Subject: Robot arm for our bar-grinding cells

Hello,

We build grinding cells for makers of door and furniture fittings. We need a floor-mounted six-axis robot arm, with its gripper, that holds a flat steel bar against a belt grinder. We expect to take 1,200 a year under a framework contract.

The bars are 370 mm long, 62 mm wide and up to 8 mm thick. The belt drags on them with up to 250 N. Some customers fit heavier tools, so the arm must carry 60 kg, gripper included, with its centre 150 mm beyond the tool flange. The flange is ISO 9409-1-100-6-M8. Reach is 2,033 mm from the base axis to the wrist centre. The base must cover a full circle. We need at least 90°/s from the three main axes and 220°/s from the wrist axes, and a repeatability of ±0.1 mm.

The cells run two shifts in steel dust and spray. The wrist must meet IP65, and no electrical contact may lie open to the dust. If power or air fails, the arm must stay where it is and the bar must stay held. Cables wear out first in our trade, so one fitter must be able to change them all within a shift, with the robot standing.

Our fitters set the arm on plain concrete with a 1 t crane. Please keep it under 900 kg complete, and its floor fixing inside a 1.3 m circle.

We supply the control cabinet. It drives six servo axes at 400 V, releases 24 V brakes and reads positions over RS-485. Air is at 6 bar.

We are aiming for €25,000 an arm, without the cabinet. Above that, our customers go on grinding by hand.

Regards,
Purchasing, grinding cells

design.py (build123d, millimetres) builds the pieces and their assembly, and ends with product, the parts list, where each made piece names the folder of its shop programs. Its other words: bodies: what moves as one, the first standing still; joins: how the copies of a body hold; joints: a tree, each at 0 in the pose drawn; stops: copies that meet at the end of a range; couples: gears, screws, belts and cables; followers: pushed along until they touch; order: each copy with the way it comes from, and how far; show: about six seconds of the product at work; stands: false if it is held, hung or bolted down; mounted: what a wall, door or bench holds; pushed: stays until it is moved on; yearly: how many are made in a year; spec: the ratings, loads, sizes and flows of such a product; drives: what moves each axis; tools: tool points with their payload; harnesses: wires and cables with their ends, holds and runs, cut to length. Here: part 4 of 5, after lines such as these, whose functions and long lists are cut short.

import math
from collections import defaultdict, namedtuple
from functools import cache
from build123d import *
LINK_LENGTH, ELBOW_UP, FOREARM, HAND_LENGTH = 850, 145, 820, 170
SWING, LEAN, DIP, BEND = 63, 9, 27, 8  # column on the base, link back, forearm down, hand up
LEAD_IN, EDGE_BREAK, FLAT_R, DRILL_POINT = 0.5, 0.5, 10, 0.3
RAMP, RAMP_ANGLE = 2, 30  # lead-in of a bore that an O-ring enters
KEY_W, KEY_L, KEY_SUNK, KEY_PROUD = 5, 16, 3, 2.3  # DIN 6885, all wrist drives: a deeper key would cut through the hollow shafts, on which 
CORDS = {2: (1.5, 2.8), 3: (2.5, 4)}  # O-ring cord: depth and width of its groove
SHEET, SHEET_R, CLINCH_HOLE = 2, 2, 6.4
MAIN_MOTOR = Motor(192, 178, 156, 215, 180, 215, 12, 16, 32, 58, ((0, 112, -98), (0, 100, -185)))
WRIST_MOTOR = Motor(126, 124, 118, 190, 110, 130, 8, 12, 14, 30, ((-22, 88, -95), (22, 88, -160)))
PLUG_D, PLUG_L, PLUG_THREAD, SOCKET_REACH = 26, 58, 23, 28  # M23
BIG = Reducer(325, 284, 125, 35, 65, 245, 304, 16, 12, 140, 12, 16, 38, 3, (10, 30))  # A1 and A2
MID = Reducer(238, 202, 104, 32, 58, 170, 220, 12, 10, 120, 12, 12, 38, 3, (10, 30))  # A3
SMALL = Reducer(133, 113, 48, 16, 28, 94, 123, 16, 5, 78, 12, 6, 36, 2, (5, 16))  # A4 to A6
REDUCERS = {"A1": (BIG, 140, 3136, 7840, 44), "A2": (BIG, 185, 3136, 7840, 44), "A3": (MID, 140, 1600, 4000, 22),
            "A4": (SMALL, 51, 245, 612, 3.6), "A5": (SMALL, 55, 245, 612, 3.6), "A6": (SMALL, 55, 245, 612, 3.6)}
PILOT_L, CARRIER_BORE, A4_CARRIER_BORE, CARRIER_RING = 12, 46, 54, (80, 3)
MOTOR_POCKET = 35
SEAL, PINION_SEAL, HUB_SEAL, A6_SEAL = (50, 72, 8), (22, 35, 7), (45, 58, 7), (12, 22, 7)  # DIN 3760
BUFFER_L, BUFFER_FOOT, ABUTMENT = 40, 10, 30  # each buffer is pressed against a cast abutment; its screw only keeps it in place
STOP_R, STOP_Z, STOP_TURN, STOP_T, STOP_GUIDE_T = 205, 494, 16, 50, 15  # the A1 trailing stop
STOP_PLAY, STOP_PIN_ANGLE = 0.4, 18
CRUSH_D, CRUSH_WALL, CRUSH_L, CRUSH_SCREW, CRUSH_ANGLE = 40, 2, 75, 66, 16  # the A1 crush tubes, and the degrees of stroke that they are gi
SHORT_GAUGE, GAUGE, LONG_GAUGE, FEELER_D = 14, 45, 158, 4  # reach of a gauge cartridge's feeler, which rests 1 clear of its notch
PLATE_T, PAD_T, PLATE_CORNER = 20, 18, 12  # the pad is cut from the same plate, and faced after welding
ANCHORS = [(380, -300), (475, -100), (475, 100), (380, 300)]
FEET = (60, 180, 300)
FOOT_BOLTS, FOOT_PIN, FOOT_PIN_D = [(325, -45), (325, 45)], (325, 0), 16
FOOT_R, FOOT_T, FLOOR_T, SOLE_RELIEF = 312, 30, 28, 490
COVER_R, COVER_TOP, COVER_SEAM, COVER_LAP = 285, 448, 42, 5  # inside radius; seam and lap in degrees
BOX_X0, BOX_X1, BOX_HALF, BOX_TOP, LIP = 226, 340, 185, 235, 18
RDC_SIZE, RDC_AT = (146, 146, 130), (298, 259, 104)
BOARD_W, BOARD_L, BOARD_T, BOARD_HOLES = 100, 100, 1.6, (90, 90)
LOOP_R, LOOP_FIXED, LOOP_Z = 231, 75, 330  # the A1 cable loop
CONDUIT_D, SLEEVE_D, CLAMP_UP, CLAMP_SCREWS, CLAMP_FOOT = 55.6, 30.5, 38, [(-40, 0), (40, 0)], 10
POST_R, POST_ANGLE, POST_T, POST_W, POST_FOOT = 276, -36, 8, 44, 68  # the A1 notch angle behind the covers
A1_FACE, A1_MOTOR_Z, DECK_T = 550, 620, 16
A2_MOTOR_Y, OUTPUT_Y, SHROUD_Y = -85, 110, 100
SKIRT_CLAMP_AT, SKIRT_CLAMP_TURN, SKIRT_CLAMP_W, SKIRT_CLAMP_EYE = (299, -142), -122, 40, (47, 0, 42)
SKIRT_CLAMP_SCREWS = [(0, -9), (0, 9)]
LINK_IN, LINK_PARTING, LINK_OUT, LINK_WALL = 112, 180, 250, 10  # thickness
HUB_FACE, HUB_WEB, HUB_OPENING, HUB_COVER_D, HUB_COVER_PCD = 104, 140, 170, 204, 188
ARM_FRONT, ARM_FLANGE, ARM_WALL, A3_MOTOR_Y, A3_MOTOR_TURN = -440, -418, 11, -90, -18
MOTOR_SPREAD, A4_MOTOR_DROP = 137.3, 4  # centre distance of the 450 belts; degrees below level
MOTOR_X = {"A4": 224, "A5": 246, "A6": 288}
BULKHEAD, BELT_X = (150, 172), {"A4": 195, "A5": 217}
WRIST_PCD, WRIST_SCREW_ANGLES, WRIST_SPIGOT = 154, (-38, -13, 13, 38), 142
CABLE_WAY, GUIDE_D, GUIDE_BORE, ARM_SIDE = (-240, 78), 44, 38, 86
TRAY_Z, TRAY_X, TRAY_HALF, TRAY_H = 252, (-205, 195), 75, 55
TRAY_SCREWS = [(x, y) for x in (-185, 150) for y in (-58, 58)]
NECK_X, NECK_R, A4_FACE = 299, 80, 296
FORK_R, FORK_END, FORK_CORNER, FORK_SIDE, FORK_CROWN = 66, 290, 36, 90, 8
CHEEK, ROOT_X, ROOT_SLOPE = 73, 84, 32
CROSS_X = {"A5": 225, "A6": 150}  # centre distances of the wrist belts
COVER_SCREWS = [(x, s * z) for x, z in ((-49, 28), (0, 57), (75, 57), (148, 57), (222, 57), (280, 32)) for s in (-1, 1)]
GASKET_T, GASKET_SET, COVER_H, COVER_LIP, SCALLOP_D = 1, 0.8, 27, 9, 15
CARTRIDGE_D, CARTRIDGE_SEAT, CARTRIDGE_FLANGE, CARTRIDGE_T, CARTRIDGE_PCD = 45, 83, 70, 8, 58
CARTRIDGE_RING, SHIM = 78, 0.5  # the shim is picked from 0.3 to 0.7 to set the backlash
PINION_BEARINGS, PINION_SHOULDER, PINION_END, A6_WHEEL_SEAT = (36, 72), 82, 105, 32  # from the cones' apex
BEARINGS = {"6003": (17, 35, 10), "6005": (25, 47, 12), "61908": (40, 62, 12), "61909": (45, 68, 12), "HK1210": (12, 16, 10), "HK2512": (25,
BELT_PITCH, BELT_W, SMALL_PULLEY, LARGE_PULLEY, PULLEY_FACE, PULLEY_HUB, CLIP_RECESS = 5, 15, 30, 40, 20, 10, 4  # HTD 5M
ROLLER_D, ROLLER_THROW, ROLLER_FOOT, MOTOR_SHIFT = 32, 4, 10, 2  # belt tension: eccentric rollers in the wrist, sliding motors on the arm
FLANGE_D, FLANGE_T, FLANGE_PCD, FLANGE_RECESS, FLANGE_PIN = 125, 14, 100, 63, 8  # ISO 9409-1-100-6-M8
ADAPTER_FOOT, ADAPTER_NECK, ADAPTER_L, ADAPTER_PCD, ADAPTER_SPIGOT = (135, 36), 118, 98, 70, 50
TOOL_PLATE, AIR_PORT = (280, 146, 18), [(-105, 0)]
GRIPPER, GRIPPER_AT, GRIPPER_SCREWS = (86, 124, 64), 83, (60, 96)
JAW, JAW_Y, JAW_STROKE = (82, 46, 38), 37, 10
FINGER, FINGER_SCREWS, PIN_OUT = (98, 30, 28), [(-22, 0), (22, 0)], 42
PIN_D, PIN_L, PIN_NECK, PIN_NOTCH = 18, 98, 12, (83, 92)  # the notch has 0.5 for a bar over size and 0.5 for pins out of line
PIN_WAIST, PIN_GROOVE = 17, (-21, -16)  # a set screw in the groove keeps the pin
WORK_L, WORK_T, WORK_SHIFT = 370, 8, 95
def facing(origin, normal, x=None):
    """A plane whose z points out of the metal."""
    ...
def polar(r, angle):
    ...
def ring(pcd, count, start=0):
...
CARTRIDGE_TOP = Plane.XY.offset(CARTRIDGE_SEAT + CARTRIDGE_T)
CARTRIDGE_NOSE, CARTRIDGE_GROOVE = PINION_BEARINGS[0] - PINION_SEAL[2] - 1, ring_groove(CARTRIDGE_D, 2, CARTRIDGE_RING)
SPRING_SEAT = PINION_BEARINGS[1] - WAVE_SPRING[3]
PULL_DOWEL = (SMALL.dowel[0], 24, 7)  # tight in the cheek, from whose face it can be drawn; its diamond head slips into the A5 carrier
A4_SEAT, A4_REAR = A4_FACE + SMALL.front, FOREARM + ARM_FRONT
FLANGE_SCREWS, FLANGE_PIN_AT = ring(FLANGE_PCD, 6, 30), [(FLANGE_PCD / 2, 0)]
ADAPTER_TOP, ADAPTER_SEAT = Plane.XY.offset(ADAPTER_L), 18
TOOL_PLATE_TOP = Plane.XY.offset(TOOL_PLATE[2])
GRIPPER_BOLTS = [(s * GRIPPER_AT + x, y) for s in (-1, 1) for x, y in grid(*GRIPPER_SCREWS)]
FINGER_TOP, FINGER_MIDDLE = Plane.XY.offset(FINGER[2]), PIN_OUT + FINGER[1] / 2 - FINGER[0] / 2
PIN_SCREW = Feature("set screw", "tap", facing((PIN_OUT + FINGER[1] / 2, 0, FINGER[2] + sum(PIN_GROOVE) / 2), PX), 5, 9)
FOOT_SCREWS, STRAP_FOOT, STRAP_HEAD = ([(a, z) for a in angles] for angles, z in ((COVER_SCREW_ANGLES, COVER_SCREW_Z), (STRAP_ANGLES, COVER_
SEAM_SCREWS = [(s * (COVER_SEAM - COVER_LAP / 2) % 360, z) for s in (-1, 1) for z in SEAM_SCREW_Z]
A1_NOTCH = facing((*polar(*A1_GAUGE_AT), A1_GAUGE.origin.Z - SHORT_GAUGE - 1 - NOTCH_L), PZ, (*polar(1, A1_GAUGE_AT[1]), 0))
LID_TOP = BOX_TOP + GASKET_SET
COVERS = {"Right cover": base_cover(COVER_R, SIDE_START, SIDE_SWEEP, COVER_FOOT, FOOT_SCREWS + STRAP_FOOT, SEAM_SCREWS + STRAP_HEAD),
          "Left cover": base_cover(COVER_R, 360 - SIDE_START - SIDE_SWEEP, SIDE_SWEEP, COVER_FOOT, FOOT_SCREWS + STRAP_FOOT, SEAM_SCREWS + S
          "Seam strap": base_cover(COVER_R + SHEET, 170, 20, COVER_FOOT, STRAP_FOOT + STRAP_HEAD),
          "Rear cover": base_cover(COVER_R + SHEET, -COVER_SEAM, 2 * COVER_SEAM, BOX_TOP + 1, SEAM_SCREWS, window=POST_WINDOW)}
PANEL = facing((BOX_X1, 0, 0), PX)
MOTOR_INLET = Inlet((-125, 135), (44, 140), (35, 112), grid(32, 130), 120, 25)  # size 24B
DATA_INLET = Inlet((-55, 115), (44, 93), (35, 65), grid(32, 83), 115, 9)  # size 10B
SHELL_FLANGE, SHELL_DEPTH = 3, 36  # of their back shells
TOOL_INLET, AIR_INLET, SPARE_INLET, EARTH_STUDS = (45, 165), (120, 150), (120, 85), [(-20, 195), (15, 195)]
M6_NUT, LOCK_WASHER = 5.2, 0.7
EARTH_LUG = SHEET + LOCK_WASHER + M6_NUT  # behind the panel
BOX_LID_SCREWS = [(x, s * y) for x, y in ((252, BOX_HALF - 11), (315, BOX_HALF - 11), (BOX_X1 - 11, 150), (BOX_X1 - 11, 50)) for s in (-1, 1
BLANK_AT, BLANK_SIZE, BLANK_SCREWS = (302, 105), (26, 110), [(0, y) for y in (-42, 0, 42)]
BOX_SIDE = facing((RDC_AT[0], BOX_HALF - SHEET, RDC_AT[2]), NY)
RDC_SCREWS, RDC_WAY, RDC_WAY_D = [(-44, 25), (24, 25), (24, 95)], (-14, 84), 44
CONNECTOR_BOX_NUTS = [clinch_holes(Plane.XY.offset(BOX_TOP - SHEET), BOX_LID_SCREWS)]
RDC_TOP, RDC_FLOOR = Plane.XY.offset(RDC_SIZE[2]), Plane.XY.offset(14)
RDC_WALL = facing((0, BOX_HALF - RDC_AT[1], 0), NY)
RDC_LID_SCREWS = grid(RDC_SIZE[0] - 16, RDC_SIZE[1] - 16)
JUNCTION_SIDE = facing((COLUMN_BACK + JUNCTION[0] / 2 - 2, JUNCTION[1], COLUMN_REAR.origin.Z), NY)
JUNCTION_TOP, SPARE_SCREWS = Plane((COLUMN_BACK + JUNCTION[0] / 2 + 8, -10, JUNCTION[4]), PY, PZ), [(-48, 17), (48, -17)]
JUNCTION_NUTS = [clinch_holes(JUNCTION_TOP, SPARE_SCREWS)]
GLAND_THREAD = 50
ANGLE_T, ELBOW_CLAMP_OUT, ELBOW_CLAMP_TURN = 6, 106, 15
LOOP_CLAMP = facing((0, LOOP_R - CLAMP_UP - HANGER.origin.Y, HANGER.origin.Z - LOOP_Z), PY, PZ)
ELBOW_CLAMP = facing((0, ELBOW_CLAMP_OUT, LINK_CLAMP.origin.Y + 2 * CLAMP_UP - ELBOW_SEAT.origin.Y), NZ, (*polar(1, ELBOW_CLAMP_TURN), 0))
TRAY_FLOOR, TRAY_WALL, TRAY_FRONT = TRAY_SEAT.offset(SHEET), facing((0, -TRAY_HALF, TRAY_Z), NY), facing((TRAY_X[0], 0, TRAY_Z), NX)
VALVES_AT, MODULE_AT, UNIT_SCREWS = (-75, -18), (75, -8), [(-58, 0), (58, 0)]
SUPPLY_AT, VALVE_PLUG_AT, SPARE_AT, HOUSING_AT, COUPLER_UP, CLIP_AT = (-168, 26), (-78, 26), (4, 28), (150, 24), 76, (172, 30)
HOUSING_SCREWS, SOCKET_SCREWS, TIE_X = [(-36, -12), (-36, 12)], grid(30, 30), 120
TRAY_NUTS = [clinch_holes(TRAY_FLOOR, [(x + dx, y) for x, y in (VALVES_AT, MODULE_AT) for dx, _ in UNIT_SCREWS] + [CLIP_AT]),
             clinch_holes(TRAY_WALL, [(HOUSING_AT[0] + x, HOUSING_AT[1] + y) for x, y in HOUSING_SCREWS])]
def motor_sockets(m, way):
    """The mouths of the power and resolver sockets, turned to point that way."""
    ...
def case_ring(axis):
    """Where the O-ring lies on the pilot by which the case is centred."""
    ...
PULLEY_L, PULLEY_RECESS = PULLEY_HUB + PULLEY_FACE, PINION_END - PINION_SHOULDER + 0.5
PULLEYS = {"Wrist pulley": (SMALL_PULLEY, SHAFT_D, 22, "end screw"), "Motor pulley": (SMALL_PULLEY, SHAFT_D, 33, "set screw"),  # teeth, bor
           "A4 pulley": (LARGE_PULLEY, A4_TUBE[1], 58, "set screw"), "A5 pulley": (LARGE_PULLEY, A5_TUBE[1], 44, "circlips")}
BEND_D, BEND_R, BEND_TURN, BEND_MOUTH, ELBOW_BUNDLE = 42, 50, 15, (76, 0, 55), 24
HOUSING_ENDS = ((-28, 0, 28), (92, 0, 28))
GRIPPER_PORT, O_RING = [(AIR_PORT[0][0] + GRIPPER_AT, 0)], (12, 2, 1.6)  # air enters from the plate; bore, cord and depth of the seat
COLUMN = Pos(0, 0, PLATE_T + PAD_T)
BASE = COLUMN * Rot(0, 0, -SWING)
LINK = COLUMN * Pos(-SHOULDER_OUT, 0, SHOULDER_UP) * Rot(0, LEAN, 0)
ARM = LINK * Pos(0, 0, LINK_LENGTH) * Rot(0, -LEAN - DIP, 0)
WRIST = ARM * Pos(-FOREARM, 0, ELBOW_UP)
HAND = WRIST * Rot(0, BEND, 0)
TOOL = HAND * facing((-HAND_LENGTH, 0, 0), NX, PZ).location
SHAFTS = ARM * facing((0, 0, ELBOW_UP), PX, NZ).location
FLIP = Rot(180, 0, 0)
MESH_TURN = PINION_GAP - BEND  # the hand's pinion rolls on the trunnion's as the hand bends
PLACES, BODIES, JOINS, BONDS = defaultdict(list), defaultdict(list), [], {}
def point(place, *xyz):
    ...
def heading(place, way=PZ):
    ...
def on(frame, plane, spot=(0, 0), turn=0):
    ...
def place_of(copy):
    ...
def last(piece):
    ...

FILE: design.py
def fit(piece, body, place, spots=CENTRE, way=PZ, travel=80, join=None, then=None):
    """One step: copies of a piece at those spots, brought in from that way of their own frame. join: (copy, how); then: further moves outward."""
    names = []
    for spot in spots:
        PLACES[piece].append(place * Pos(*spot))
        names.append(last(piece))
        if join:
            JOINS.append([names[-1], *join])
    BODIES[body] += names
    if then:
        return {"put": names, "path": [heading(place, Vector(way) * travel), *then]}
    return {"put": names, "from": heading(place, way), "travel": travel}


def together(*parts):
    """The parts of one bought unit go in as one."""
    return {**parts[0], "put": [name for part in parts for name in part["put"]]}


def aside(name, place, way, travel, *parts):
    return [{"group": name, "steps": list(parts)}, {"put": ["@" + name], "from": heading(place, way), "travel": travel}]


def screws(d, length, body, place, spots=CENTRE, then=None):
    return fit(f"Screw M{d}x{length}", body, place, spots, travel=length + 6, then=then)


def rings_of(name):
    return ("cup", "needles") if name.startswith("HK") else ("outer ring", "inner ring")


def bearing(name, place, outer, inner, way=PZ, travel=40):
    """outer, inner: the body of each ring, and the copy that it is pressed to unless it floats."""
    return together(*[fit(f"Bearing {name} {part}", body, place, way=way, travel=travel, join=copy and (copy, "press")) for part, (body, copy) in zip(rings_of(name), (outer, inner))])


def o_ring(d, cord, body, place, way, travel):
    """In a groove on that diameter."""
    return fit(f"O-ring {d - 2 * CORDS[cord][0]:g}x{cord}", body, place, way=way, travel=travel)


def circlip(d, body, place, way=PZ, travel=60):
    return fit(f"Circlip {d}", body, place * Rot(0, 0, 90), way=way, travel=travel)


def dowel(size, body, seat, pcd, into, travel=0, kind="Diamond pin"):
    """The pilot centres the joint. The pin clocks it; a diamond pin is relieved toward the pilot and away from it."""
    d, length = size
    return fit(f"{kind} {d}x{length}", body, seat * Pos(-pcd / 2, 0, -length / 2), travel=travel or length, join=(into, "press"))


def notch_pin(body, place, into, name="Notch pin"):
    return fit(name, body, place, travel=20, join=(into, "press"))


def buffers(name, body, frame, seats):
    return [step for seat in seats for step in (fit(name, body, on(frame, seat)), screws(6, 20, body, on(frame, seat.offset(BUFFER_FOOT))))]


def earth_screw(body, place):
    """The lug lies between the toothed washer and the screw's head."""
    out = [fit("Lock washer", body, place, travel=18), screws(6, 12, body, place * Pos(0, 0, LOCK_WASHER + 1))]
    BONDS[body] = last("Lock washer")
    return out


def key(body, shaft, place, d, z):
    return fit("Key", body, on(place, facing((d / 2 - KEY_SUNK, 0, z), PX, PZ)), travel=7, join=(shaft, "press"), then=[heading(place, (0, 0, 160))])


def reducer(axis, place, case, carrier, drive, *notch, way=PZ, turn=0, travel=220, swung=0):
    """It gets its O-ring, the carrier's dowel and its notch pin on the bench."""
    r, output = REDUCERS[axis][0], place * Rot(0, 0, swung)
    return aside(f"{axis} reducer", place, way, travel,
                 together(fit(f"{axis} reducer case", case, place), fit(f"{axis} reducer carrier", carrier, output), fit(f"{axis} reducer input", drive, place * Rot(0, 0, turn))),
                 o_ring(r.pilot, r.cord, case, place * Pos(0, 0, case_ring(axis)), tuple(-Vector(way)), 70),
                 *([] if axis == "A5" else [dowel(r.dowel, carrier, output, r.out_pcd, f"{axis} reducer carrier-1")]), *notch)


def case_screws(r, length, body, place):
    return screws(r.screw, length, body, place, ring(r.pcd, r.count, 180 / r.count))


# axis: frame of the flange, kind, the way its sockets point, the body that carries it
MOTORS = {"A1": (on(COLUMN, A1_MOTOR, turn=90) * FLIP, MAIN_MOTOR, (-0.35, 0.25, 0.9), "column"),
          "A2": (on(COLUMN, A2_MOTOR, turn=180) * FLIP, MAIN_MOTOR, NX, "column"),
          "A3": (on(ARM, A3_MOTOR) * FLIP, MAIN_MOTOR, PX, "arm"),
          "A4": (on(ARM, MOTOR_FACES["A4"]) * FLIP, WRIST_MOTOR, PZ, "arm"),
          "A5": (on(ARM, MOTOR_FACES["A5"], turn=-90) * FLIP, WRIST_MOTOR, PZ, "arm"),
          "A6": (on(ARM, MOTOR_FACES["A6"], turn=180) * FLIP, WRIST_MOTOR, PZ, "arm")}


def motor(axis, turn=0):
    place, m, _, body = MOTORS[axis]
    return together(fit(f"{axis} motor", body, place, way=NZ, travel=360), fit("Main rotor" if m is MAIN_MOTOR else "Wrist rotor", f"{axis} rotor", place * Rot(0, 0, turn)))


def motor_screws(axis):
    place, m, _, body = MOTORS[axis]
    return screws(m.screw, 35 if m is MAIN_MOTOR else 25, body, place * FLIP * Pos(0, 0, m.plate), ring(m.pcd, 4, 45))


def main_drive(axis, housing):
    place, _, _, body = MOTORS[axis]
    return [fit("Shaft seal", body, place * FLIP * Pos(0, 0, -MOTOR_POCKET - SEAL[2]), join=(housing, "press")), motor(axis), motor_screws(axis)]


def set_pulley(name, body, place, travel=45):
    return [fit(name, body, place, travel=travel), fit("Set screw", body, on(place, radial(PULLEYS[name][1] / 2 + KEY_W - KEY_SUNK + 6, 0, PULLEY_HUB / 2)), travel=travel)]


def end_screw(body, face, length=END_SCREW):
    return [fit("End washer", body, face, travel=20), screws(5, length, body, face * Pos(0, 0, 1.5))]


def wrist_belt(axis, driven, driver, driven_screw=END_SCREW):
    """Belt and pulleys slide on together; the roller is then turned against the belt and clamped."""
    side, (plane, spots) = CARTRIDGES[axis][1], ROLLERS[axis]
    seats = {body: on(WRIST, fork_side(x, side, PINION_SHOULDER)) for body, x in ((driven, 0), (driver, CROSS_X[axis]))}
    return [*aside(f"{axis} belt", seats[driven], PZ, 40, *[fit("Wrist pulley", body, seat) for body, seat in seats.items()],
                   belt(f"{axis} wrist belt", "wrist", seats[driven] * Pos(0, 0, PULLEY_HUB + PULLEY_FACE / 2))),
            *[step for body, seat in seats.items() for step in end_screw(body, seat * Pos(0, 0, PULLEY_RECESS), driven_screw if body == driven else END_SCREW)],
            fit("Tension roller", "wrist", on(WRIST, plane), spots, travel=30), screws(6, 20, "wrist", on(WRIST, plane.offset(ROLLER_FOOT)), spots)]


def cartridge(name, body, apex, turn=0):
    """A bevel pinion on two bearings behind a lip seal, built into its sleeve on the bench and screwed in over a shim."""
    sleeve = fit("Cartridge", body, apex)
    pinion = f"Bevel pinion-{len(PLACES['Cartridge'])}"
    front, back = (bearing("6003", apex * Pos(0, 0, z), (body, seat), (name, pinion), way) for z, seat, way in zip(PINION_BEARINGS, (last("Cartridge"), None), (NZ, PZ)))
    return [*aside(name, apex, PZ, 130, sleeve, front, fit("Bearing spacer", name, apex), fit("Wave spring", body, apex * Pos(0, 0, SPRING_SEAT)), back,
                   fit("Pinion seal", body, apex * Pos(0, 0, CARTRIDGE_NOSE + LEAD_IN), way=NZ, join=(last("Cartridge"), "press")),
                   fit("Bevel pinion", name, apex * Rot(0, 0, turn), way=NZ, travel=100), key(name, pinion, apex * Rot(0, 0, turn), SHAFT_D, PINION_KEY),
                   fit("Cartridge shim", body, apex * Pos(0, 0, CARTRIDGE_SEAT - SHIM), way=NZ), o_ring(CARTRIDGE_D, 2, body, apex * Pos(0, 0, CARTRIDGE_RING), NZ, 80)),
            screws(4, 12, body, on(apex, CARTRIDGE_TOP.offset(-4)), ring(CARTRIDGE_PCD, 4, 45))]


def belt(name, body, place):
    return {"put": fit(name, body, place)["put"], "in_place": "threaded"}


def conduit_clamp(body, place, clamp="Conduit clamp", screw=20):
    return [fit(clamp, body, place, travel=20), screws(6, screw, body, place * Pos(0, 0, CLAMP_FOOT), CLAMP_SCREWS)]


def angle_with_clamp(name, clamp, body, place, seat):
    return [*aside(name, place, PZ, 80, fit(name, body, place), *conduit_clamp(body, on(place, seat), clamp, 16)), screws(8, 20, body, place * Pos(0, 0, ANGLE_T), HANGER_SCREWS)]


def bulkhead(name, thread, body, place):
    return [fit(name, body, place, travel=40), fit(f"Lock nut M{thread}", body, place * FLIP * Pos(0, 0, SHEET), travel=20)]


def clinched(name, body, place, holes, then=None):
    """A sheet piece, and the nuts that are pressed into it from behind."""
    return [fit(name, body, place), *[fit("Clinch nut", body, on(place, f.plane.offset(-SHEET)) * FLIP, [(x, -y) for x, y in f.spots], travel=8, join=(last(name), "press"), then=then)
                                      for f in holes if f.d == CLINCH_HOLE]]


def earth_stud(place):
    """The first nut draws the toothed washer through the paint; the lug lies between the two nuts."""
    return [fit("Earth stud", "base", place), *[fit(name, "base", place * FLIP * Pos(0, 0, z), travel=25)
                                                for name, z in (("Lock washer", SHEET), ("Nut M6", EARTH_LUG - M6_NUT), ("Nut M6", EARTH_LUG + 1))]]


def floor_steps():
    """The plates lie loose until the base is pinned and bolted to them."""
    out = []
    for a in FEET:
        pad = BASE * Rot(0, 0, a) * Pos(0, 0, -PAD_T)
        out += [fit("Floor plate", "base", pad * Pos(0, 0, -PLATE_T)), fit("Floor pad", "base", pad, join=(last("Floor plate"), "weld"))]  # fillet weld all round
        if a != FEET[1]:
            out.append(fit("Locating pin", "base", pad, [FOOT_PIN], join=(last("Floor pad"), "press")))
    return out


def anchor_steps():
    """The floor is drilled through the plates once the base is levelled; the length bonded in it is left off."""
    top = BASE * Pos(0, 0, -PAD_T)
    return [fit(name, "base", top * Pos(0, 0, z), on_feet(ANCHORS)) for name, z in (("Anchor", -PLATE_T), ("Washer M16", 0), ("Nut M16", 3))]


RDC = BASE * Pos(*RDC_AT)


def base_steps():
    a1, seats = BASE * Pos(0, 0, A1_FACE), on(BASE, BASE_TOP.offset(-2))
    inward = [[0, 0, 190], heading(BASE, (200, 0, 0))]  # over the panel, under the notch angle
    return [fit("Base", "base", BASE), fit("Washer M20", "base", seats, on_feet(FOOT_BOLTS)), fit("Bolt M20x55", "base", seats * Pos(0, 0, 3), on_feet(FOOT_BOLTS)),
            *anchor_steps(), dowel(BIG.dowel, "base", on(BASE, A1_CASE), BIG.pcd, "Base-1"), fit("Taper plug", "base", on(BASE, A1_DRAIN), travel=20),
            *reducer("A1", a1, "base", "column", "A1 rotor", turn=90 + SWING, swung=SWING), case_screws(BIG, 50, "base", a1 * Pos(0, 0, -BIG.front)),
            fit("O-ring 80x3", "column", a1 * Pos(0, 0, -CORDS[CARRIER_RING[1]][0] / 2), travel=20),
            *conduit_clamp("base", on(BASE, BASE_CLAMP)),
            *aside("connector box", BASE, PX, 150, *clinched("Connector box", "base", BASE, CONNECTOR_BOX_NUTS, [heading(BASE, (-200, 0, 0))])),
            fit("Lock washer", "base", on(BASE, BASE_TOP.offset(SHEET)), BOX_SCREWS, travel=18),  # their teeth bond the base to the earthed box
            screws(6, 12, "base", on(BASE, BASE_TOP.offset(SHEET + LOCK_WASHER)), BOX_SCREWS),
            *[fit(name, "base", on(BASE, POST_SEAT.offset(-SMALL.dowel[1] / 2), spot, POST_PIN_LINE), join=("Base-1", "press")) for name, spot in zip(("Dowel 5x16", "Diamond pin 5x16"), POST_PINS)],
            *aside("A1 notch", BASE, PZ, 80, fit("Notch angle", "base", on(BASE, POST_SEAT)), notch_pin("base", on(BASE, A1_NOTCH), "Notch angle-1")),
            screws(8, 20, "base", on(BASE, POST_SEAT.offset(POST_T)), POST_SCREWS),
            *aside("board box", RDC, PY, 80, fit("Board box", "base", RDC), fit("Board grommet", "base", on(RDC, RDC_WALL, RDC_WAY), travel=20, join=("Board box-1", "press"))),
            fit("Screw M5x10", "base", on(BASE, BOX_SIDE), RDC_SCREWS, travel=40, then=[heading(BASE, (-LIP, 0, 0)), [0, 0, 500]]),
            fit("Resolver board", "base", on(RDC, RDC_FLOOR), travel=130), screws(4, 8, "base", on(RDC, RDC_FLOOR.offset(BOARD_T)), grid(*BOARD_HOLES)),
            *[step for name, i in (("Motor", MOTOR_INLET), ("Data", DATA_INLET)) for step in (
                fit(f"{name} connector", "base", on(BASE, PANEL, i.at)), screws(4, 16, "base", on(BASE, PANEL.offset(5), i.at), i.screws),
                fit(f"{name} insert", "base", on(BASE, PANEL, i.at), way=NZ, travel=45, join=(f"{name} connector-1", "press"), then=inward),
                fit(f"{name} back shell", "base", on(BASE, PANEL.offset(-SHEET), i.at) * FLIP, travel=20, then=inward),
                fit("Nut M4", "base", on(BASE, PANEL.offset(-SHEET - SHELL_FLANGE), i.at) * FLIP, i.screws, travel=SHELL_DEPTH + 4, then=inward))],
            *bulkhead("Signal inlet", 20, "base", on(BASE, PANEL, TOOL_INLET, 180)),
            *[step for at in (AIR_INLET, SPARE_INLET) for step in bulkhead("Air coupling", 16, "base", on(BASE, PANEL, at))],
            *[step for at in EARTH_STUDS for step in earth_stud(on(BASE, PANEL, at))]]


def cover_steps():
    """The covers go on over the laid cable loop, and come off with the robot standing."""
    out = [step for name, way in (("Right cover", 122), ("Left cover", -122)) for step in aside(name, BASE, (*polar(1, way), 0), 620, *clinched(name, "base", BASE, COVERS[name].holes))]
    out += [fit("Seam strap", "base", BASE, way=NX, travel=150),
            *[fit("Foam strip", "base", BASE * Pos(0, 0, (BOX_TOP + FOOT_T) / 2 - 1) * Rot(turn, 0, 0) * Pos(BOX_X0, BOX_HALF - SHEET), way=PX, travel=10, join=("Connector box-1", "glue"),
                  then=[heading(BASE, (30, side * 40, 0)), [0, 0, 205], heading(BASE, (200, 0, 0))]) for turn, side in ((0, -1), (180, 1))],
            *aside("Rear cover", BASE, PX, 300, *clinched("Rear cover", "base", BASE, COVERS["Rear cover"].holes))]
    out.append(fit("Short gauge cartridge", "column", on(COLUMN, A1_GAUGE), travel=SHORT_GAUGE + 2, then=[[100, 0, 0]]))
    return out + [screws(5, length, "base", on(BASE, radial(COVER_R + layers * SHEET, *spot)))
                  for spots, layers, length in ((FOOT_SCREWS, 1, 10), (STRAP_FOOT, 2, 12), (STRAP_HEAD + SEAM_SCREWS, 2, 8)) for spot in spots]


def column_steps():
    a2, stop = on(COLUMN, at_shoulder(OUTPUT_Y, PY)), on(COLUMN, A1_STOP)
    tubes = [step for seat in CRUSH_SEATS for step in (
        fit("Crush tube", "column", on(stop, seat.offset(CRUSH_D / 2))), screws(6, 50, "column", on(stop, seat.offset(CRUSH_D)), [(CRUSH_SCREW, 0)]),
        fit("Stop pad", "column", on(stop, seat.offset(CRUSH_D / 2)) * Rot(0, -90, 0), travel=20, join=(last("Crush tube"), "press")))]
    trailing_stop = aside("trailing stop", stop, NZ, 120, fit("Stop guide", "column", stop * Pos(0, 0, -STOP_GUIDE_T)), *tubes,
                          fit("Trailing stop", "trailing stop", stop * Pos(0, 0, STOP_PLAY / 2)),
                          fit("Shoulder screw", "trailing stop", stop * Pos(0, 0, STOP_PLAY / 2) * FLIP, STOP_PINS, travel=40))  # their heads keep it on its guide
    return [*aside("column", COLUMN, PZ, 400, fit("Column", "column", COLUMN), *trailing_stop, screws(10, 45, "column", on(COLUMN, behind(A1_STOP, STOP_GUIDE_T)), GUIDE_SCREWS),
                   fit("Skirt clamp", "column", on(COLUMN, SKIRT_CLAMP), way=PX), screws(6, 16, "column", on(COLUMN, SKIRT_CLAMP_UNDER), SKIRT_CLAMP_SCREWS),
                   *earth_screw("column", on(COLUMN, COLUMN_EARTH)), *angle_with_clamp("Loop angle", "Conduit clamp", "column", on(COLUMN, HANGER), LOOP_CLAMP)),
            screws(16, 60, "column", on(COLUMN, A1_MOTOR.offset(-MOTOR_POCKET)), carrier_screws(BIG)), fit("Oil vessel", "column", on(COLUMN, A1_VENT), travel=200), *main_drive("A1", "Column-1"),
            dowel(BIG.dowel, "column", on(COLUMN, A2_CASE), BIG.pcd, "Column-1", 80),
            *reducer("A2", a2, "column", "link", "A2 rotor", notch_pin("column", a2 * Rot(0, 0, -90) * Pos(BIG.pcd / 2, 0, -BIG.front), "A2 reducer case-1"), turn=180, swung=LEAN),
            case_screws(BIG, 50, "column", a2 * Pos(0, 0, -BIG.front)), *main_drive("A2", "Column-1"), *buffers("Stop buffer", "column", COLUMN, A2_BUFFERS),
            *[fit("Taper plug", "column", on(COLUMN, plane), travel=140) for plane in (A1_FILLER, A2_DRAIN)],
            *[step for plane, spots in LIFT_FACES for step in (fit("Washer M16", "column", on(COLUMN, plane), spots), fit("Bolt M16x20", "column", on(COLUMN, plane.offset(3)), spots))],
            fit("Oil plug", "column", on(COLUMN, A2_FILLER))]


def link_and_arm_steps():
    a3, hubs = on(ARM, facing((0, OUTPUT_Y, 0), PY)), [on(LINK, facing((0, HUB_WEB, z), PY)) for _, z, _ in LINK_JOINTS]
    lids = [hub * Pos(0, 0, LINK_OUT + 2 - HUB_WEB) for hub in hubs]
    return [fit("Link arm", "link", LINK, way=PY, travel=120), screws(16, 55, "link", hubs[0], carrier_screws(BIG)),
            *aside("arm", ARM, NY, 150, fit("Arm housing", "arm", ARM),
                   dowel(MID.dowel, "arm", on(ARM, A3_CASE), MID.pcd, "Arm housing-1", 80), *buffers("Low buffer", "arm", ARM, A3_BUFFERS),
                   *reducer("A3", a3, "arm", "link", "A3 rotor", notch_pin("arm", a3 * Rot(0, 0, 90) * Pos(MID.pcd / 2, 0, -MID.front), "A3 reducer case-1"), turn=A3_MOTOR_TURN, swung=LEAN + DIP),
                   case_screws(MID, 45, "arm", a3 * Pos(0, 0, -MID.front)),
                   fit("Guide tube", "arm", on(ARM, WAY_FAR.offset(-ARM_SIDE)), travel=190, join=("Arm housing-1", "press"))),
            screws(12, 50, "link", hubs[1], carrier_screws(MID)), *main_drive("A3", "Arm housing-1"),
            fit("Taper plug", "arm", on(ARM, A3_DRAIN), travel=20), *[fit("Taper plug", "link", hub * Pos(0, 0, OUTPUT_Y - 6 - HUB_WEB), travel=170) for hub in hubs],
            *[fit("Long gauge cartridge", "link", on(LINK, plane), travel=LONG_GAUGE + 10) for plane in LINK_GAUGES],
            *earth_screw("link", on(LINK, LINK_EARTH)), *earth_screw("arm", on(ARM, ARM_EARTH)), screws(6, 12, "link", on(LINK, LINK_SCREW)),
            *[step for lid in lids for step in (fit("Hub cover", "link", lid), screws(5, 12, "link", lid * Pos(0, 0, SHEET), ring(HUB_COVER_PCD, 6)))],
            *conduit_clamp("link", on(LINK, LINK_CLAMP)),
            *angle_with_clamp("Elbow angle", "Cable clamp", "arm", on(ARM, ELBOW_SEAT), ELBOW_CLAMP)]

def wrist_steps():
    apex = {name: on(WRIST, fork_side(x, side, 0)) for name, (x, side) in CARTRIDGES.items()}
    wheel = {axis: SHAFTS * Pos(0, 0, x - FOREARM) for axis, x in CROSS_X.items()}
    along = on(WRIST, facing((0, 0, 0), PX))
    a4, a5, a6 = along * Pos(0, 0, A4_FACE) * FLIP, on(WRIST, fork_side(0, 1, CHEEK)), TOOL * Pos(0, 0, -FLANGE_T)
    a5_case, back = a5 * Rot(0, 0, BEND), Pos(SMALL.out_pcd / 2, 0, -SMALL.length) * FLIP
    hand = aside("hand", WRIST, NX, 200, fit("Swing body", "hand", HAND),
                 fit("Hub seal", "hand", on(HAND, HAND_BEARING.offset(-BEARINGS["61909"][2] - HUB_SEAL[2] - 1)), join=("Swing body-1", "press")),
                 bearing("61909", on(HAND, HAND_BEARING) * FLIP, ("hand", "Swing body-1"), ("wrist", None), NZ),  # it floats on the trunnion, as the A5 reducer holds the hand
                 *cartridge("A6 input", "hand", TOOL * Pos(0, 0, -HAND_LENGTH), MESH_TURN),
                 *[dowel(SMALL.dowel, "hand", on(HAND, seat), SMALL.pcd, "Swing body-1", 40) for seat in (A5_CASE, A6_CASE)],
                 *reducer("A6", a6, "hand", "flange", "A6 input", notch_pin("flange", a6 * Rot(0, 0, -A6_GAUGE_TILT) * back, "A6 reducer carrier-1"), turn=MESH_TURN, travel=80),
                 case_screws(SMALL, 25, "hand", a6 * Pos(0, 0, -SMALL.front)),
                 *reducer("A5", a5_case, "hand", "wrist", "A5 input", notch_pin("hand", a5_case * Pos(SMALL.pcd / 2, 0, -SMALL.front), "A5 reducer case-1"), turn=-BEND, travel=80, swung=-BEND),
                 case_screws(SMALL, 25, "hand", a5_case * Pos(0, 0, -SMALL.front)))
    return [*aside("wrist", WRIST, NX, 760, fit("Wrist fork", "wrist", WRIST), *[fit("Wrist buffer", "wrist", on(WRIST, seat), travel=20) for seat in A5_BUFFERS],
                   fit("Hub seal", "wrist", wheel["A5"] * Pos(0, 0, A5_WHEEL_SEAT - HUB_SEAL[2] - 1), join=("Wrist fork-1", "press")),
                   *aside("A5 wheel", wheel["A5"], PZ, 90, fit("A5 bevel wheel", "A5 shaft", wheel["A5"]),
                          fit("A6 shaft seal", "A5 shaft", wheel["A5"] * Pos(0, 0, A6_SEAL_AT), join=("A5 bevel wheel-1", "press")),
                          *aside("A5 shaft", SHAFTS, PZ, 40, fit("A5 shaft", "A5 shaft", SHAFTS), key("A5 shaft", "A5 shaft-1", SHAFTS, A5_TUBE[1], SHAFT_KEYS["A5"][0]),
                                 *[bearing("HK1210", on(SHAFTS, end.offset(-STEADY_DEPTH)), ("A5 shaft", "A5 shaft-1"), ("A6 rotor", None), travel=STEADY_DEPTH + 10) for end in A5_SHAFT_ENDS]),
                          fit("Set screw", "A5 shaft", on(wheel["A5"], radial(A5_LOCK[0] / 2 + 6, 180, A5_LOCK[1])), travel=15),
                          bearing("61908", wheel["A5"] * Pos(0, 0, A5_WHEEL_SEAT), ("wrist", "Wrist fork-1"), ("A5 shaft", "A5 bevel wheel-1"), travel=800),
                          circlip(40, "A5 shaft", wheel["A5"] * Pos(0, 0, A5_WHEEL_CLIP), travel=800)),
                   *aside("A4 unit", along, PZ, 800, fit("A4 housing", "arm", along),
                          *[dowel(SMALL.dowel, "arm", along * Pos(0, 0, z), pcd, "A4 housing-1", 90) for z, pcd in ((A4_SEAT, SMALL.pcd), (A4_REAR, WRIST_PCD))],
                          *reducer("A4", a4, "arm", "wrist", "A4 shaft", notch_pin("wrist", a4 * Rot(0, 0, -A4_GAUGE_ANGLE) * back, "A4 reducer carrier-1", "A4 notch pin"), way=NZ, turn=180 - A4_MOTOR_DROP, travel=120),
                          case_screws(SMALL, 22, "arm", along * Pos(0, 0, A4_FACE + SMALL.seat))),  # their tips stay 3 from the fork
                   screws(6, 60, "wrist", along * Pos(0, 0, A4_FACE + SMALL.length), carrier_screws(SMALL)),
                   *aside("A6 wheel", wheel["A6"], NZ, 1200, fit("A6 shaft", "A6 rotor", SHAFTS), key("A6 rotor", "A6 shaft-1", SHAFTS, A6_D, SHAFT_KEYS["A6"][0]),
                          fit("A6 bevel wheel", "A6 rotor", wheel["A6"], way=NZ, join=("A6 shaft-1", "press")), *end_screw("A6 rotor", wheel["A6"] * Pos(0, 0, BEVEL_BLANK[0][1]) * FLIP, 10),
                          fit("A6 retainer", "wrist", on(WRIST, A6_BEARING_FACE), way=NZ, travel=950),
                          bearing("6005", wheel["A6"] * Pos(0, 0, A6_WHEEL_SEAT), ("wrist", "Wrist fork-1"), ("A6 rotor", "A6 bevel wheel-1"), travel=950),
                          circlip(25, "A6 rotor", wheel["A6"] * Pos(0, 0, A6_WHEEL_CLIP), travel=950)),
                   screws(4, 12, "wrist", on(WRIST, A6_BEARING_FACE.offset(SHEET)), A6_RETAINER_SCREWS),
                   fit("Sealing cap", "wrist", on(WRIST, FORK_ROOT.offset(-RAMP)), join=("Wrist fork-1", "press")),
                   *hand, fit("Pilot bush", "wrist", a5 * Pos(0, 0, -CHEEK), join=("Wrist fork-1", "press")),
                   fit("Pull dowel", "wrist", a5 * Pos(-SMALL.out_pcd / 2, 0, PULL_DOWEL[1] - PULL_DOWEL[2]) * FLIP, way=NZ, travel=40, join=("Wrist fork-1", "press")),
                   screws(6, 20, "wrist", on(WRIST, fork_side(0, 1, FORK_SIDE - 6)), carrier_screws(SMALL)),
                   *[step for name, body in (("A5", "A5 pinion"), ("A6", "A6 pinion"), ("trunnion", "A6 trunnion")) for step in cartridge(body, "wrist", apex[name])],
                   *aside("A5 stub", a5, PZ, 90, fit("A5 stub shaft", "A5 input", a5 * Pos(0, 0, -CHEEK)), *[key("A5 input", "A5 stub shaft-1", a5, SHAFT_D, z - CHEEK) for z in STUB_KEYS]),
                   *wrist_belt("A5", "A5 input", "A5 pinion", DRAW_SCREW), *wrist_belt("A6", "A6 trunnion", "A6 pinion"), fit("Short gauge cartridge", "wrist", on(WRIST, A5_GAUGE)),
                   *[step for side in (-1, 1) for seat in [on(WRIST, fork_side(0, side))] for step in (
                       fit("Cover gasket", "wrist", seat), fit("Wrist cover", "wrist", seat * Pos(0, 0, GASKET_SET)),
                       screws(5, 20, "wrist", seat * Pos(0, 0, GASKET_SET + COVER_LIP), COVER_SCREWS))]),
            *[screws(8, 40, "arm", on(ARM, behind(ARM_NOSE, ARM_FLANGE - ARM_FRONT)), [s for s in WRIST_SCREWS if s[1] * out > 0], then=[heading(ARM, (0, 0, out))]) for out in (80, -80)],
            fit("Tool flange", "flange", TOOL), screws(6, 16, "flange", TOOL * Pos(0, 0, -7), carrier_screws(SMALL)),
            fit("Gauge cartridge", "arm", on(ARM, A4_GAUGE)), fit("Short gauge cartridge", "hand", on(HAND, A6_GAUGE)), fit("Oil plug", "hand", on(HAND, HAND_FILLER)),
            fit("Taper plug", "hand", on(HAND, HAND_DRAIN)), *[fit("Taper plug", "wrist", on(WRIST, plane)) for plane in FORK_PLUGS]]


def wrist_drive_steps():
    a4 = SHAFTS * Rot(0, 0, A4_MOTOR_DROP - 90)
    hub = {axis: MOTORS[axis][0] * Rot(0, 0, turn) * Pos(0, 0, MOTOR_X[axis] - BELT_X[axis] - PULLEY_FACE / 2 - PULLEY_HUB) for axis, turn in (("A4", -A4_MOTOR_DROP), ("A5", 0))}
    # The A4 shaft is turned by hand until its key slips into the reducer; only then does its bearing meet the seat, into which a sleeve presses the outer ring
    return [*aside("A4 shaft", SHAFTS, PZ, 800, fit("A4 shaft", "A4 shaft", a4),
                   bearing("HK2512", a4 * Pos(0, 0, A4_NEEDLES), ("A4 shaft", "A4 shaft-1"), ("A5 shaft", None)),  # it takes the A5 belt's pull, 450 N of the 11 kN that it is rated for
                   bearing("61908", a4 * Pos(0, 0, BULKHEAD[1] - BEARINGS["61908"][2]), ("arm", "Arm housing-1"), ("A4 shaft", "A4 shaft-1"), travel=60),
                   circlip(40, "A4 shaft", a4 * Pos(0, 0, BULKHEAD[1])), *[key("A4 shaft", "A4 shaft-1", a4, A4_TUBE[1], z) for z in SHAFT_KEYS["A4"]]),
            fit("Bearing retainer", "arm", on(ARM, BULKHEAD_FACE), travel=130), screws(5, 12, "arm", on(ARM, BULKHEAD_FACE.offset(SHEET)), RETAINER_SCREWS),
            *set_pulley("A4 pulley", "A4 shaft", a4 * Pos(0, 0, A4_END - PULLEY_L), 200), belt("Motor belt", "arm", a4 * Pos(0, 0, BELT_X["A4"])),  # the set screw goes in by the belt cap's hole
            circlip(25, "A5 shaft", SHAFTS * Pos(0, 0, A5_CLIPS[0][0]) * FLIP, NZ, 90), key("A5 shaft", "A5 shaft-1", SHAFTS, A5_TUBE[1], SHAFT_KEYS["A5"][1]),
            fit("A5 pulley", "A5 shaft", SHAFTS * Pos(0, 0, A5_END) * FLIP, way=NZ, travel=90), circlip(25, "A5 shaft", SHAFTS * Pos(0, 0, A5_CLIPS[1][0])),
            belt("Motor belt", "arm", SHAFTS * Pos(0, 0, BELT_X["A5"])),
            # each motor goes in at the inner end of its slots, where the belt is slack, and is then slid outward to tension it
            *[step for axis, turn in (("A4", -A4_MOTOR_DROP), ("A5", 0)) for step in (
                *aside(f"{axis} motor", SHAFTS, PZ, 120, motor(axis, turn), *set_pulley("Motor pulley", f"{axis} rotor", hub[axis])), motor_screws(axis))],
            key("A6 rotor", "A6 shaft-1", SHAFTS, A6_D, SHAFT_KEYS["A6"][1]),
            *aside("A6 motor", SHAFTS, PZ, 90, motor("A6", -90), fit("Coupling", "A6 rotor", SHAFTS, way=NZ),
                   fit("Set screw", "A6 rotor", on(SHAFTS, COUPLING_SCREWS[0].plane.offset(SHAFT_D / 2 + KEY_W - KEY_SUNK + 6 - COUPLING_D / 2)), travel=15)),
            motor_screws("A6"),
            *[fit("Belt cap", "arm", on(ARM, plane), travel=20, join=("Arm housing-1", "press")) for plane in BELT_CAPS]]


def cable_set_steps():
    """The cable set comes tested from the bench, with all its plugs, its conduits and the column's box on it, and comes out whole the same way.
    Its lower end goes in by the column's rear window. The 28 mm plugs pass the 40 hole and the 38 guide tube one by one, the thickest cable's last,
    and the slit grommets follow."""
    plug_ways = {"A1": [[-4, -36, 0], [0, 0, 400]], **dict.fromkeys(("A4", "A5"), [heading(ARM, (0, -150, -150))])}
    return [*aside("column box", COLUMN, PX, 120, *clinched("Column box", "column", COLUMN, JUNCTION_NUTS), *bulkhead("Conduit gland", GLAND_THREAD, "column", on(COLUMN, JUNCTION_SIDE))),
            screws(6, 12, "column", on(COLUMN, COLUMN_REAR.offset(SHEET)), JUNCTION_SCREWS),
            fit("Spare socket", "column", on(COLUMN, JUNCTION_TOP)), screws(5, 12, "column", on(COLUMN, JUNCTION_TOP.offset(6)), SPARE_SCREWS),
            fit("Column grommet", "column", on(COLUMN, GROMMET), join=("Column-1", "press")),
            fit("Arm grommet", "arm", on(ARM, WAY_NEAR, turn=BEND_TURN), join=("Guide tube-1", "press")),
            fit("Hose clamp", "arm", on(place_of("Arm grommet-1"), facing(BEND_MOUTH, PX), turn=-50), travel=20, join=("Arm grommet-1", "clamp"), then=[heading(ARM, (0, -200, 0))]),
            *[fit(name, body, on(place, mouth), travel=14, then=plug_ways.get(axis))
              for axis, (place, m, way, body) in MOTORS.items() for name, mouth in zip(("Power plug", "Resolver plug"), motor_sockets(m, way))]]


def valve_steps():
    return [*aside("tray", ARM, PZ, 80, *clinched("Valve tray", "arm", ARM, TRAY_NUTS)), screws(8, 16, "arm", on(ARM, TRAY_FLOOR), TRAY_SCREWS),
            *bulkhead("Air elbow", 16, "arm", on(ARM, TRAY_WALL, SUPPLY_AT)), fit("Capped socket", "arm", on(ARM, TRAY_WALL, SPARE_AT), travel=40),
            screws(4, 12, "arm", on(ARM, TRAY_WALL.offset(3), SPARE_AT), SOCKET_SCREWS), fit("Nut M4", "arm", on(ARM, TRAY_WALL.offset(-SHEET), SPARE_AT) * FLIP, SOCKET_SCREWS, travel=20, then=[heading(ARM, (0, 0, 100))]),
            *bulkhead("Air coupling", 16, "arm", on(ARM, TRAY_FRONT, (0, -COUPLER_UP))),
            *[step for name, at in (("Valve terminal", VALVES_AT), ("IO module", MODULE_AT)) for step in (
                fit(name, "arm", on(ARM, TRAY_FLOOR, at)), screws(5, 12, "arm", on(ARM, TRAY_FLOOR.offset(6), at), UNIT_SCREWS))],
            fit("Valve plug", "arm", on(ARM, TRAY_WALL, VALVE_PLUG_AT), travel=30),
            fit("Tool connector", "arm", on(ARM, TRAY_WALL, HOUSING_AT)), screws(5, 12, "arm", on(ARM, TRAY_WALL.offset(6), HOUSING_AT), HOUSING_SCREWS),
            fit("Conduit clip", "arm", on(ARM, TRAY_FLOOR, CLIP_AT)), screws(5, 12, "arm", on(ARM, TRAY_FLOOR.offset(6), CLIP_AT))]


TOOL_TOP = TOOL * Pos(0, 0, ADAPTER_L + TOOL_PLATE[2])
JAWS = {f"{level} {side} jaw": (i, j) for level, i in (("lower", -1), ("upper", 1)) for side, j in (("near", -1), ("far", 1))}


def gripper_steps():
    plate = TOOL_TOP * FLIP
    out = [fit("Flange pin", "flange", TOOL * Pos(0, 0, -8), FLANGE_PIN_AT, join=("Tool flange-1", "press")),
           fit("Adapter", "flange", TOOL), screws(8, 30, "flange", TOOL * Pos(0, 0, ADAPTER_SEAT), FLANGE_SCREWS),
           dowel(BIG.dowel, "flange", on(TOOL, ADAPTER_TOP), ADAPTER_PCD, "Adapter-1", kind="Dowel"),
           *aside("gripper", TOOL, PZ, 60, fit("Gripper plate", "flange", plate),
                  fit("O-ring", "flange", TOOL_TOP * Pos(*GRIPPER_PORT[0], O_RING[2] / 2), [(-GRIPPER_AT, 0), (GRIPPER_AT, 0)], travel=20),
                  *[together(fit("Gripper body", "flange", TOOL_TOP * Pos(level * GRIPPER_AT, 0)),
                             *[fit("Gripper jaw", body, TOOL_TOP * Pos(i * GRIPPER_AT, j * JAW_Y, GRIPPER[2]) * Rot(0, 0, 90 - 90 * j)) for body, (i, j) in JAWS.items() if i == level]) for level in (-1, 1)],
                  screws(8, 25, "flange", on(plate, TOOL_PLATE_TOP.offset(-8)), GRIPPER_BOLTS)),
           screws(8, 35, "flange", TOOL_TOP, ring(ADAPTER_PCD, 4, 45)), fit("Hose fitting", "flange", on(plate, TOOL_PLATE_TOP), AIR_PORT, travel=20)]
    for body, (i, j) in JAWS.items():
        jaw = TOOL_TOP * Pos(i * GRIPPER_AT, j * JAW_Y, GRIPPER[2] + JAW[2])
        out += [fit("Finger", body, jaw), screws(8, 35, body, on(jaw, FINGER_TOP.offset(-8)), FINGER_SCREWS),
                fit("Grip pin", body, on(jaw, FINGER_TOP, (PIN_OUT, 0))),
                fit("Set screw", body, on(jaw, PIN_SCREW.plane.offset((PIN_WAIST - FINGER[1]) / 2 + 6)), travel=15)]
    return out + [fit("Work bar", "flange", TOOL_TOP * Pos(WORK_SHIFT, 0, GRIPPER[2] + JAW[2] + FINGER[2] + PIN_NOTCH[0]), way=PX, travel=260)]


def lid_steps():
    """The connector box's lid is slid under the edge of the rear cover."""
    top, blank = BASE * Pos(0, 0, LID_TOP), BASE * Pos(*BLANK_AT, LID_TOP)
    lid = [fit("Connector lid", "base", top * Pos(0, 0, -SHEET)), fit("Blanking plate", "base", blank), screws(4, 8, "base", blank * Pos(0, 0, SHEET), BLANK_SCREWS),
           fit("Nut M4", "base", blank * Pos(0, 0, -SHEET) * FLIP, BLANK_SCREWS)]
    return [fit("Box gasket", "base", BASE * Pos(0, 0, BOX_TOP - SHEET), way=PX), {"group": "lid", "steps": lid}, {"put": ["@lid"], "path": [heading(BASE, way) for way in ((4, 0, 0), (0, 0, 12), (150, 0, 0))]},
            fit("Lid washer", "base", top, BOX_LID_SCREWS, travel=14), screws(5, 10, "base", top * Pos(0, 0, LOCK_WASHER), BOX_LID_SCREWS)]


ORDER = [*floor_steps(), *base_steps(), *column_steps(), *link_and_arm_steps(), *wrist_steps(), *wrist_drive_steps(), *valve_steps(), *cable_set_steps(), *gripper_steps(), *cover_steps(), *lid_steps(),
         fit("Lid gasket", "base", on(RDC, RDC_TOP), travel=30), fit("Board lid", "base", on(RDC, RDC_TOP.offset(GASKET_SET)), travel=30),
         screws(5, 12, "base", on(RDC, RDC_TOP.offset(GASKET_SET + SHEET)), RDC_LID_SCREWS)]


# ================================================================ wiring
# Everything comes from the control cabinet, which is left out and holds the fuses, through the panel on the base.
#   Motor connector: three phases to 400 V from the cabinet's six servo amplifiers (11 A at stall for A1 to A3, 3.5 A for A4 to A6), earth, and
#     24 V, 1 A for each brake from the cabinet's brake relay. The cabinet's stop circuit cuts the amplifiers and drops the brakes.
#   Data connector: 24 V, 0.5 A and RS-485 for the resolver board, which reads each motor's resolver and thermistor.
#   Signal inlet: 24 V, 1 A and field bus for the I/O module on the arm, which switches the valve.
#   Air coupling: 6 bar for the valve, which opens both grippers; they hold one bar, and their springs keep it when air or power fails.
#   Earth: from the motor connector's leading earth contact to the first stud, and from the second stud to column, link arm and arm, past the bearings. Each lug is lacquered once it is tight.
#   Screens: each motor cable's is clamped all round in its M23 plug and in the back shell on the earthed panel; those of the resolver, data and bus cables have a pin.
#   No contact lies open in the connector box: the inserts have sealed back shells, and the bus ends in a sealed plug.
RESOLVER_SOCKETS, DATA_SOCKET = [(x, y) for y in (19, 36) for x in (-31, -10, 11)], (30, 34)
DATA_NETS, TOOL_NETS, VALVE_NETS = ("+24V", "GND", "RS485_A", "RS485_B", "SCREEN"), ("TOOL_24V", "TOOL_0V", "BUS_H", "BUS_L", "SCREEN"), ("VALVE", "TOOL_0V")
POWER_CORES = {"U": "black", "V": "brown", "PE": "green-yellow", "BRAKE_24V": "red 0.75 mm2", "BRAKE_0V": "blue 0.75 mm2", "W": "grey"}
COLOURS = ("brown", "blue", "white", "black", "grey", "pink", "green", "yellow", "violet")
COIL_R, COIL_TURNS = 38, 12
COIL_LINE = [(-410, 0, 305), (-547, -45, 272), (-652, -120, 240), (-740, -168, 180), (-824, -172, 150), (-900, -160, 115), (-965, -115, 60), (-990, -55, 35)]


def resolver_nets(axis):
    return f"{axis}_SIN_P", f"{axis}_SIN_N", f"{axis}_COS_P", f"{axis}_COS_N", f"{axis}_TEMP", "GND", f"{axis}_EXC", "GND", "SCREEN"


def via(frame, *points):
    return [point(frame, *p) for p in points]


def cable_end(copy, by, at, out, **more):
    """A cable's end on a piece, in that piece's own frame."""
    place = place_of(more.get("drawn", copy))
    return {"on": copy, "by": by, "at": point(place, *at), "out": heading(place, out), **more}


def hold(frame, at, along, **more):
    return {"at": point(frame, *at), "along": heading(frame, Vector(along).normalized()), **more}


def held(copy, at=(0, 0, CLAMP_UP), along=PY):
    return hold(place_of(copy), at, along, by=copy)


def cable(kind, d, start, finish, nets, amps):
    return {"kind": kind, "d": d, "from": start, "to": finish, "cores": [[net, str(k + 1), str(k + 1), COLOURS[k], amps] for k, net in enumerate(nets)]}


def hose(colour, start="a", finish="b"):
    return {"kind": f"{colour} PU hose 8x6", "d": 8, "from": start, "to": finish}


def motor_cables(k, axis):
    area, d, amps = (2.5, 11.5, 11) if MOTORS[axis][1] is MAIN_MOTOR else (0.75, 8.2, 3.5)
    cores = [[core if core == "PE" else f"{axis}_{core}", str(6 * k + pin + 1), str(pin + 1), colour, amps if len(core) == 1 else int(core != "PE")] for pin, (core, colour) in enumerate(POWER_CORES.items())]
    return [{"kind": f"4x{area} screened robot cable 600 V with brake pair", "d": d, "from": "motors", "to": f"{axis}_power", "cores": cores},
            cable("9x0.14 screened robot cable", 6, f"{axis}_board", f"{axis}_resolver", resolver_nets(axis), 0.05)]


def covered(cover):
    return lambda *run: {"via": list(run), "cover": cover}


def cable_set():
    ends = {"motors": cable_end("Motor connector-1", "heavy-duty", (0, 0, SHELL_DEPTH), PZ, drawn="Motor back shell-1", amps=16, keyed="housing size"),
            "earth": cable_end("Earth stud-1", "ring M6", (0, 0, -EARTH_LUG), NX, row=heading(BASE, NX)),
            "air_in": cable_end("Air coupling-1", "fitting", (0, 0, -18), NZ), "air_out": cable_end("Air elbow-1", "fitting", (0, 0, -18), NZ),
            "bus_in": cable_end("Signal inlet-1", "M12 5", (0, 0, -14), NZ, keyed="B coding"), "bus_out": cable_end("Tool connector-1", "M12 5", HOUSING_ENDS[0], NX, keyed="B coding")}
    ends["base_bond"] = cable_end("Earth stud-2", "ring M6", (0, 0, -EARTH_LUG), NY, row=heading(BASE, NX))
    for body, out in (("column", PX), ("link", PY), ("arm", NX)):
        ends[f"{body}_bond"] = cable_end(BONDS[body], "ring M6", (0, 0, LOCK_WASHER), out, row=heading(place_of(BONDS[body])))
    for k, axis in enumerate(MOTORS):
        ends[f"{axis}_board"] = {"board": "Resolver board-1", "ref": f"J{k + 1}", "keyed": "axis label"}
        for name, poles in (("Power", 6), ("Resolver", 12)):
            ends[f"{axis}_{name.lower()}"] = cable_end(f"{axis} motor-1", f"M23 {poles}", (0, 0, PLUG_L), PZ, drawn=f"{name} plug-{k + 1}", keyed="axis label")
    holds = {"board_box": hold(BASE, (284, 168, 188), NY), "foot": hold(BASE, (*polar(LOOP_R, 45), 70), (-1, 1, 0)),
             **{name: held(f"Conduit clamp-{k + 1}") for k, name in enumerate(("trough", "hanger", "link"))}, "elbow": held("Cable clamp-1"),
             "bell": hold(COLUMN, (150, 160, 400), (0.5, -0.5, 0.7)), "gland": held("Conduit gland-1", (0, 0, 13), PZ),
             "skirt": held("Skirt clamp-1", SKIRT_CLAMP_EYE),
             "A1": hold(COLUMN, (188, -25, 562), (-0.4, -0.55, 0.75)), "grommet": held("Column grommet-1", (0, 0, 1), PZ), "A2": hold(COLUMN, (-170, -250, 860), (-0.45, 0.2, 0.85)),
             "fork": hold(ARM, (-262, 205, 116), NY), "through": hold(place_of("Arm grommet-1"), (0, 0, 1), PZ), "bend": held("Arm grommet-1", BEND_MOUTH, PX), "side": hold(ARM, (92, -160, 96), (0.72, 0, -0.7)),
             "tray": hold(ARM, (-245, 90, 245), (0.7, 0, 0.7)), "tie_front": hold(ARM, (-TIE_X, TRAY_HALF + 9, TRAY_Z + 9), PX, tie="Valve tray-1"),
             "tie_rear": hold(ARM, (TIE_X, TRAY_HALF + 8, TRAY_Z + 9), PX, tie="Valve tray-1")}
    fold, rise = 235, (LOOP_Z - FOOT_T - CLAMP_UP) / 2
    loop = [*[(a, LOOP_Z - 2 * rise) for a in range(105, fold, 28)], *[(fold + math.degrees(s / LOOP_R), LOOP_Z - rise + z) for s, z in ring(2 * rise, 8, -90)[:5]], (212, LOOP_Z), (192, LOOP_Z), (172, LOOP_Z)]
    conduit, sleeved, tied = map(covered, ("conduit 42", "sleeve", "ties"))
    runs = [*[[f"{axis}_board", length, "board_box"] for axis, length in zip(MOTORS, (142, 137, 143, 158, 158, 159))],
            tied("board_box", 342, *via(BASE, (284, 100, 182), (272, 52, 130), (232, 85, 76)), "foot"),
            tied("motors", 370, *via(BASE, (248, -100, 118), (220, -20, 80), (205, 90, 66)), "foot"),
            ["motors", 175, *via(BASE, (275, -120, 155), (285, -92, 190), (322, -68, 195)), "earth"],
            ["air_in", 205, *via(BASE, (270, 112, 135), (205, 125, 85)), "foot"], ["bus_in", 225, *via(BASE, (232, 62, 148), (205, 115, 88)), "foot"],
            ["foot", 125, "trough"], conduit("trough", 1400, *via(BASE, *[(*polar(LOOP_R, a), z) for a, z in loop]), "hanger"), ["hanger", 195, "bell"],
            tied("bell", 405, *via(COLUMN, (192, 70, 490), (222, 5, 548), (268, -60, 558)), "gland"),
            ["bell", 265, *via(COLUMN, (192, 60, 490), (200, 10, 530)), "A1"], ["A1", 113, "A1_power"], ["A1", 210, *via(COLUMN, (152, -60, 660)), "A1_resolver"],
            ["bell", 890, *via(COLUMN, (170, 114, 500), (156, 112, 585), (100, 128, 634), (20, 145, 638), (-120, 110, 638), (-165, -20, 644), (-128, -140, 651)), "grommet"],
            ["grommet", 275, *via(COLUMN, (-124, -275, 690), (-135, -275, 770)), "A2"], ["A2", 155, "A2_power"], ["A2", 135, "A2_resolver"],
            conduit("gland", 675, *via(COLUMN, (240, -230, 548), (130, -284, 520), (20, -298, 502), (-105, -286, 499)), "skirt"),
            conduit("skirt", 1115, *via(COLUMN, (-410, -125, 555), (-505, 25, 625), (-505, 180, 700), (-440, 285, 800), (-365, 308, 935)), "link"),
            sleeved("link", 835, *via(LINK, (15, 305, 520), (35, 315, 720), (-20, 315, 840), (-110, 305, 860)), "elbow"), ["elbow", 145, "fork"],
            tied("fork", 310, *via(ARM, (-245, 100, 83), (CABLE_WAY[0], 0, CABLE_WAY[1])), "through"),
            ["through", 100, "bend"], sleeved("bend", 285, *via(ARM, (-40, -137, 130), (40, -148, 126)), "side"),
            ["base_bond", 315, *via(BASE, (315, 20, 110), (250, 75, 60), (205, 110, 58)), "foot"], ["bell", 225, *via(COLUMN, (160, 150, 490), (130, 188, 535)), "column_bond"],
            ["link", 145, "link_bond"], ["fork", 225, *via(ARM, (-262, 120, 150), (-225, 96, 186)), "arm_bond"],
            ["side", 265, *via(ARM, (160, -178, 15), (165, -186, -45)), "A3_power"], ["side", 275, *via(ARM, (155, -205, 20), (160, -262, -38)), "A3_resolver"],
            ["side", 170, "A4_power"], ["side", 245, "A4_resolver"], ["side", 215, "A5_power"], ["side", 290, "A5_resolver"],
            tied("fork", 215, *via(ARM, (-268, 122, 146), (-268, 96, 208)), "tray"), ["tray", 210, *via(ARM, (-205, 74, 282), (-174, 30, 284)), "air_out"], ["tray", 135, "tie_front", 245, "tie_rear"],
            ["tie_front", 330, *via(ARM, (-60, 62, 240), (-42, 0, 244), (-28, -68, 240), (18, -104, 258)), "bus_out"], ["tie_rear", 210, *via(ARM, (210, 70, 243)), "A6_power"],
            ["tie_rear", 305, *via(ARM, (210, 60, 238), (280, -12, 233)), "A6_resolver"]]
    cables = [*[c for k, axis in enumerate(MOTORS) for c in motor_cables(k, axis)], hose("blue", "air_in", "air_out"), cable("5x0.5 screened robot cable", 6.2, "bus_in", "bus_out", TOOL_NETS, 1)]
    for name in ("gland", "grommet", "bend"):  # these close once the set is laid
        holds[name]["after"] = holds[name]["by"]
    return {"name": "Cable set", "after": "Conduit clip-1", "ends": ends, "holds": holds, "runs": runs, "cables": cables,
            "wires": [["PE", "motors.PE", "earth.1", "2.5 mm2 green-yellow"], *[["PE", f"{a}_bond.1", f"{b}_bond.1", "4 mm2 green-yellow flex"] for a, b in zip(("base", *BONDS), BONDS)]]}


def jumper(name, a, b, length, points, line, **more):
    return {"name": name, "ends": {"a": a, "b": b}, "runs": [{"via": ["a", length, *points, "b"], **more}], "cables": [line]}


def coil(line, radius, turns, start):
    """Points of a helix round a curved line, six a turn."""
    spine, out = Edge.make_spline([Vector(p) for p in line]), []
    for k in range(round(6 * turns) + 1):
        t = k / (6 * turns)
        out.append(tuple(Plane(spine @ t, Vector(PZ).cross(spine % t), spine % t).from_local_coords(polar(radius, start + 60 * k))))
    return via(ARM, *out)
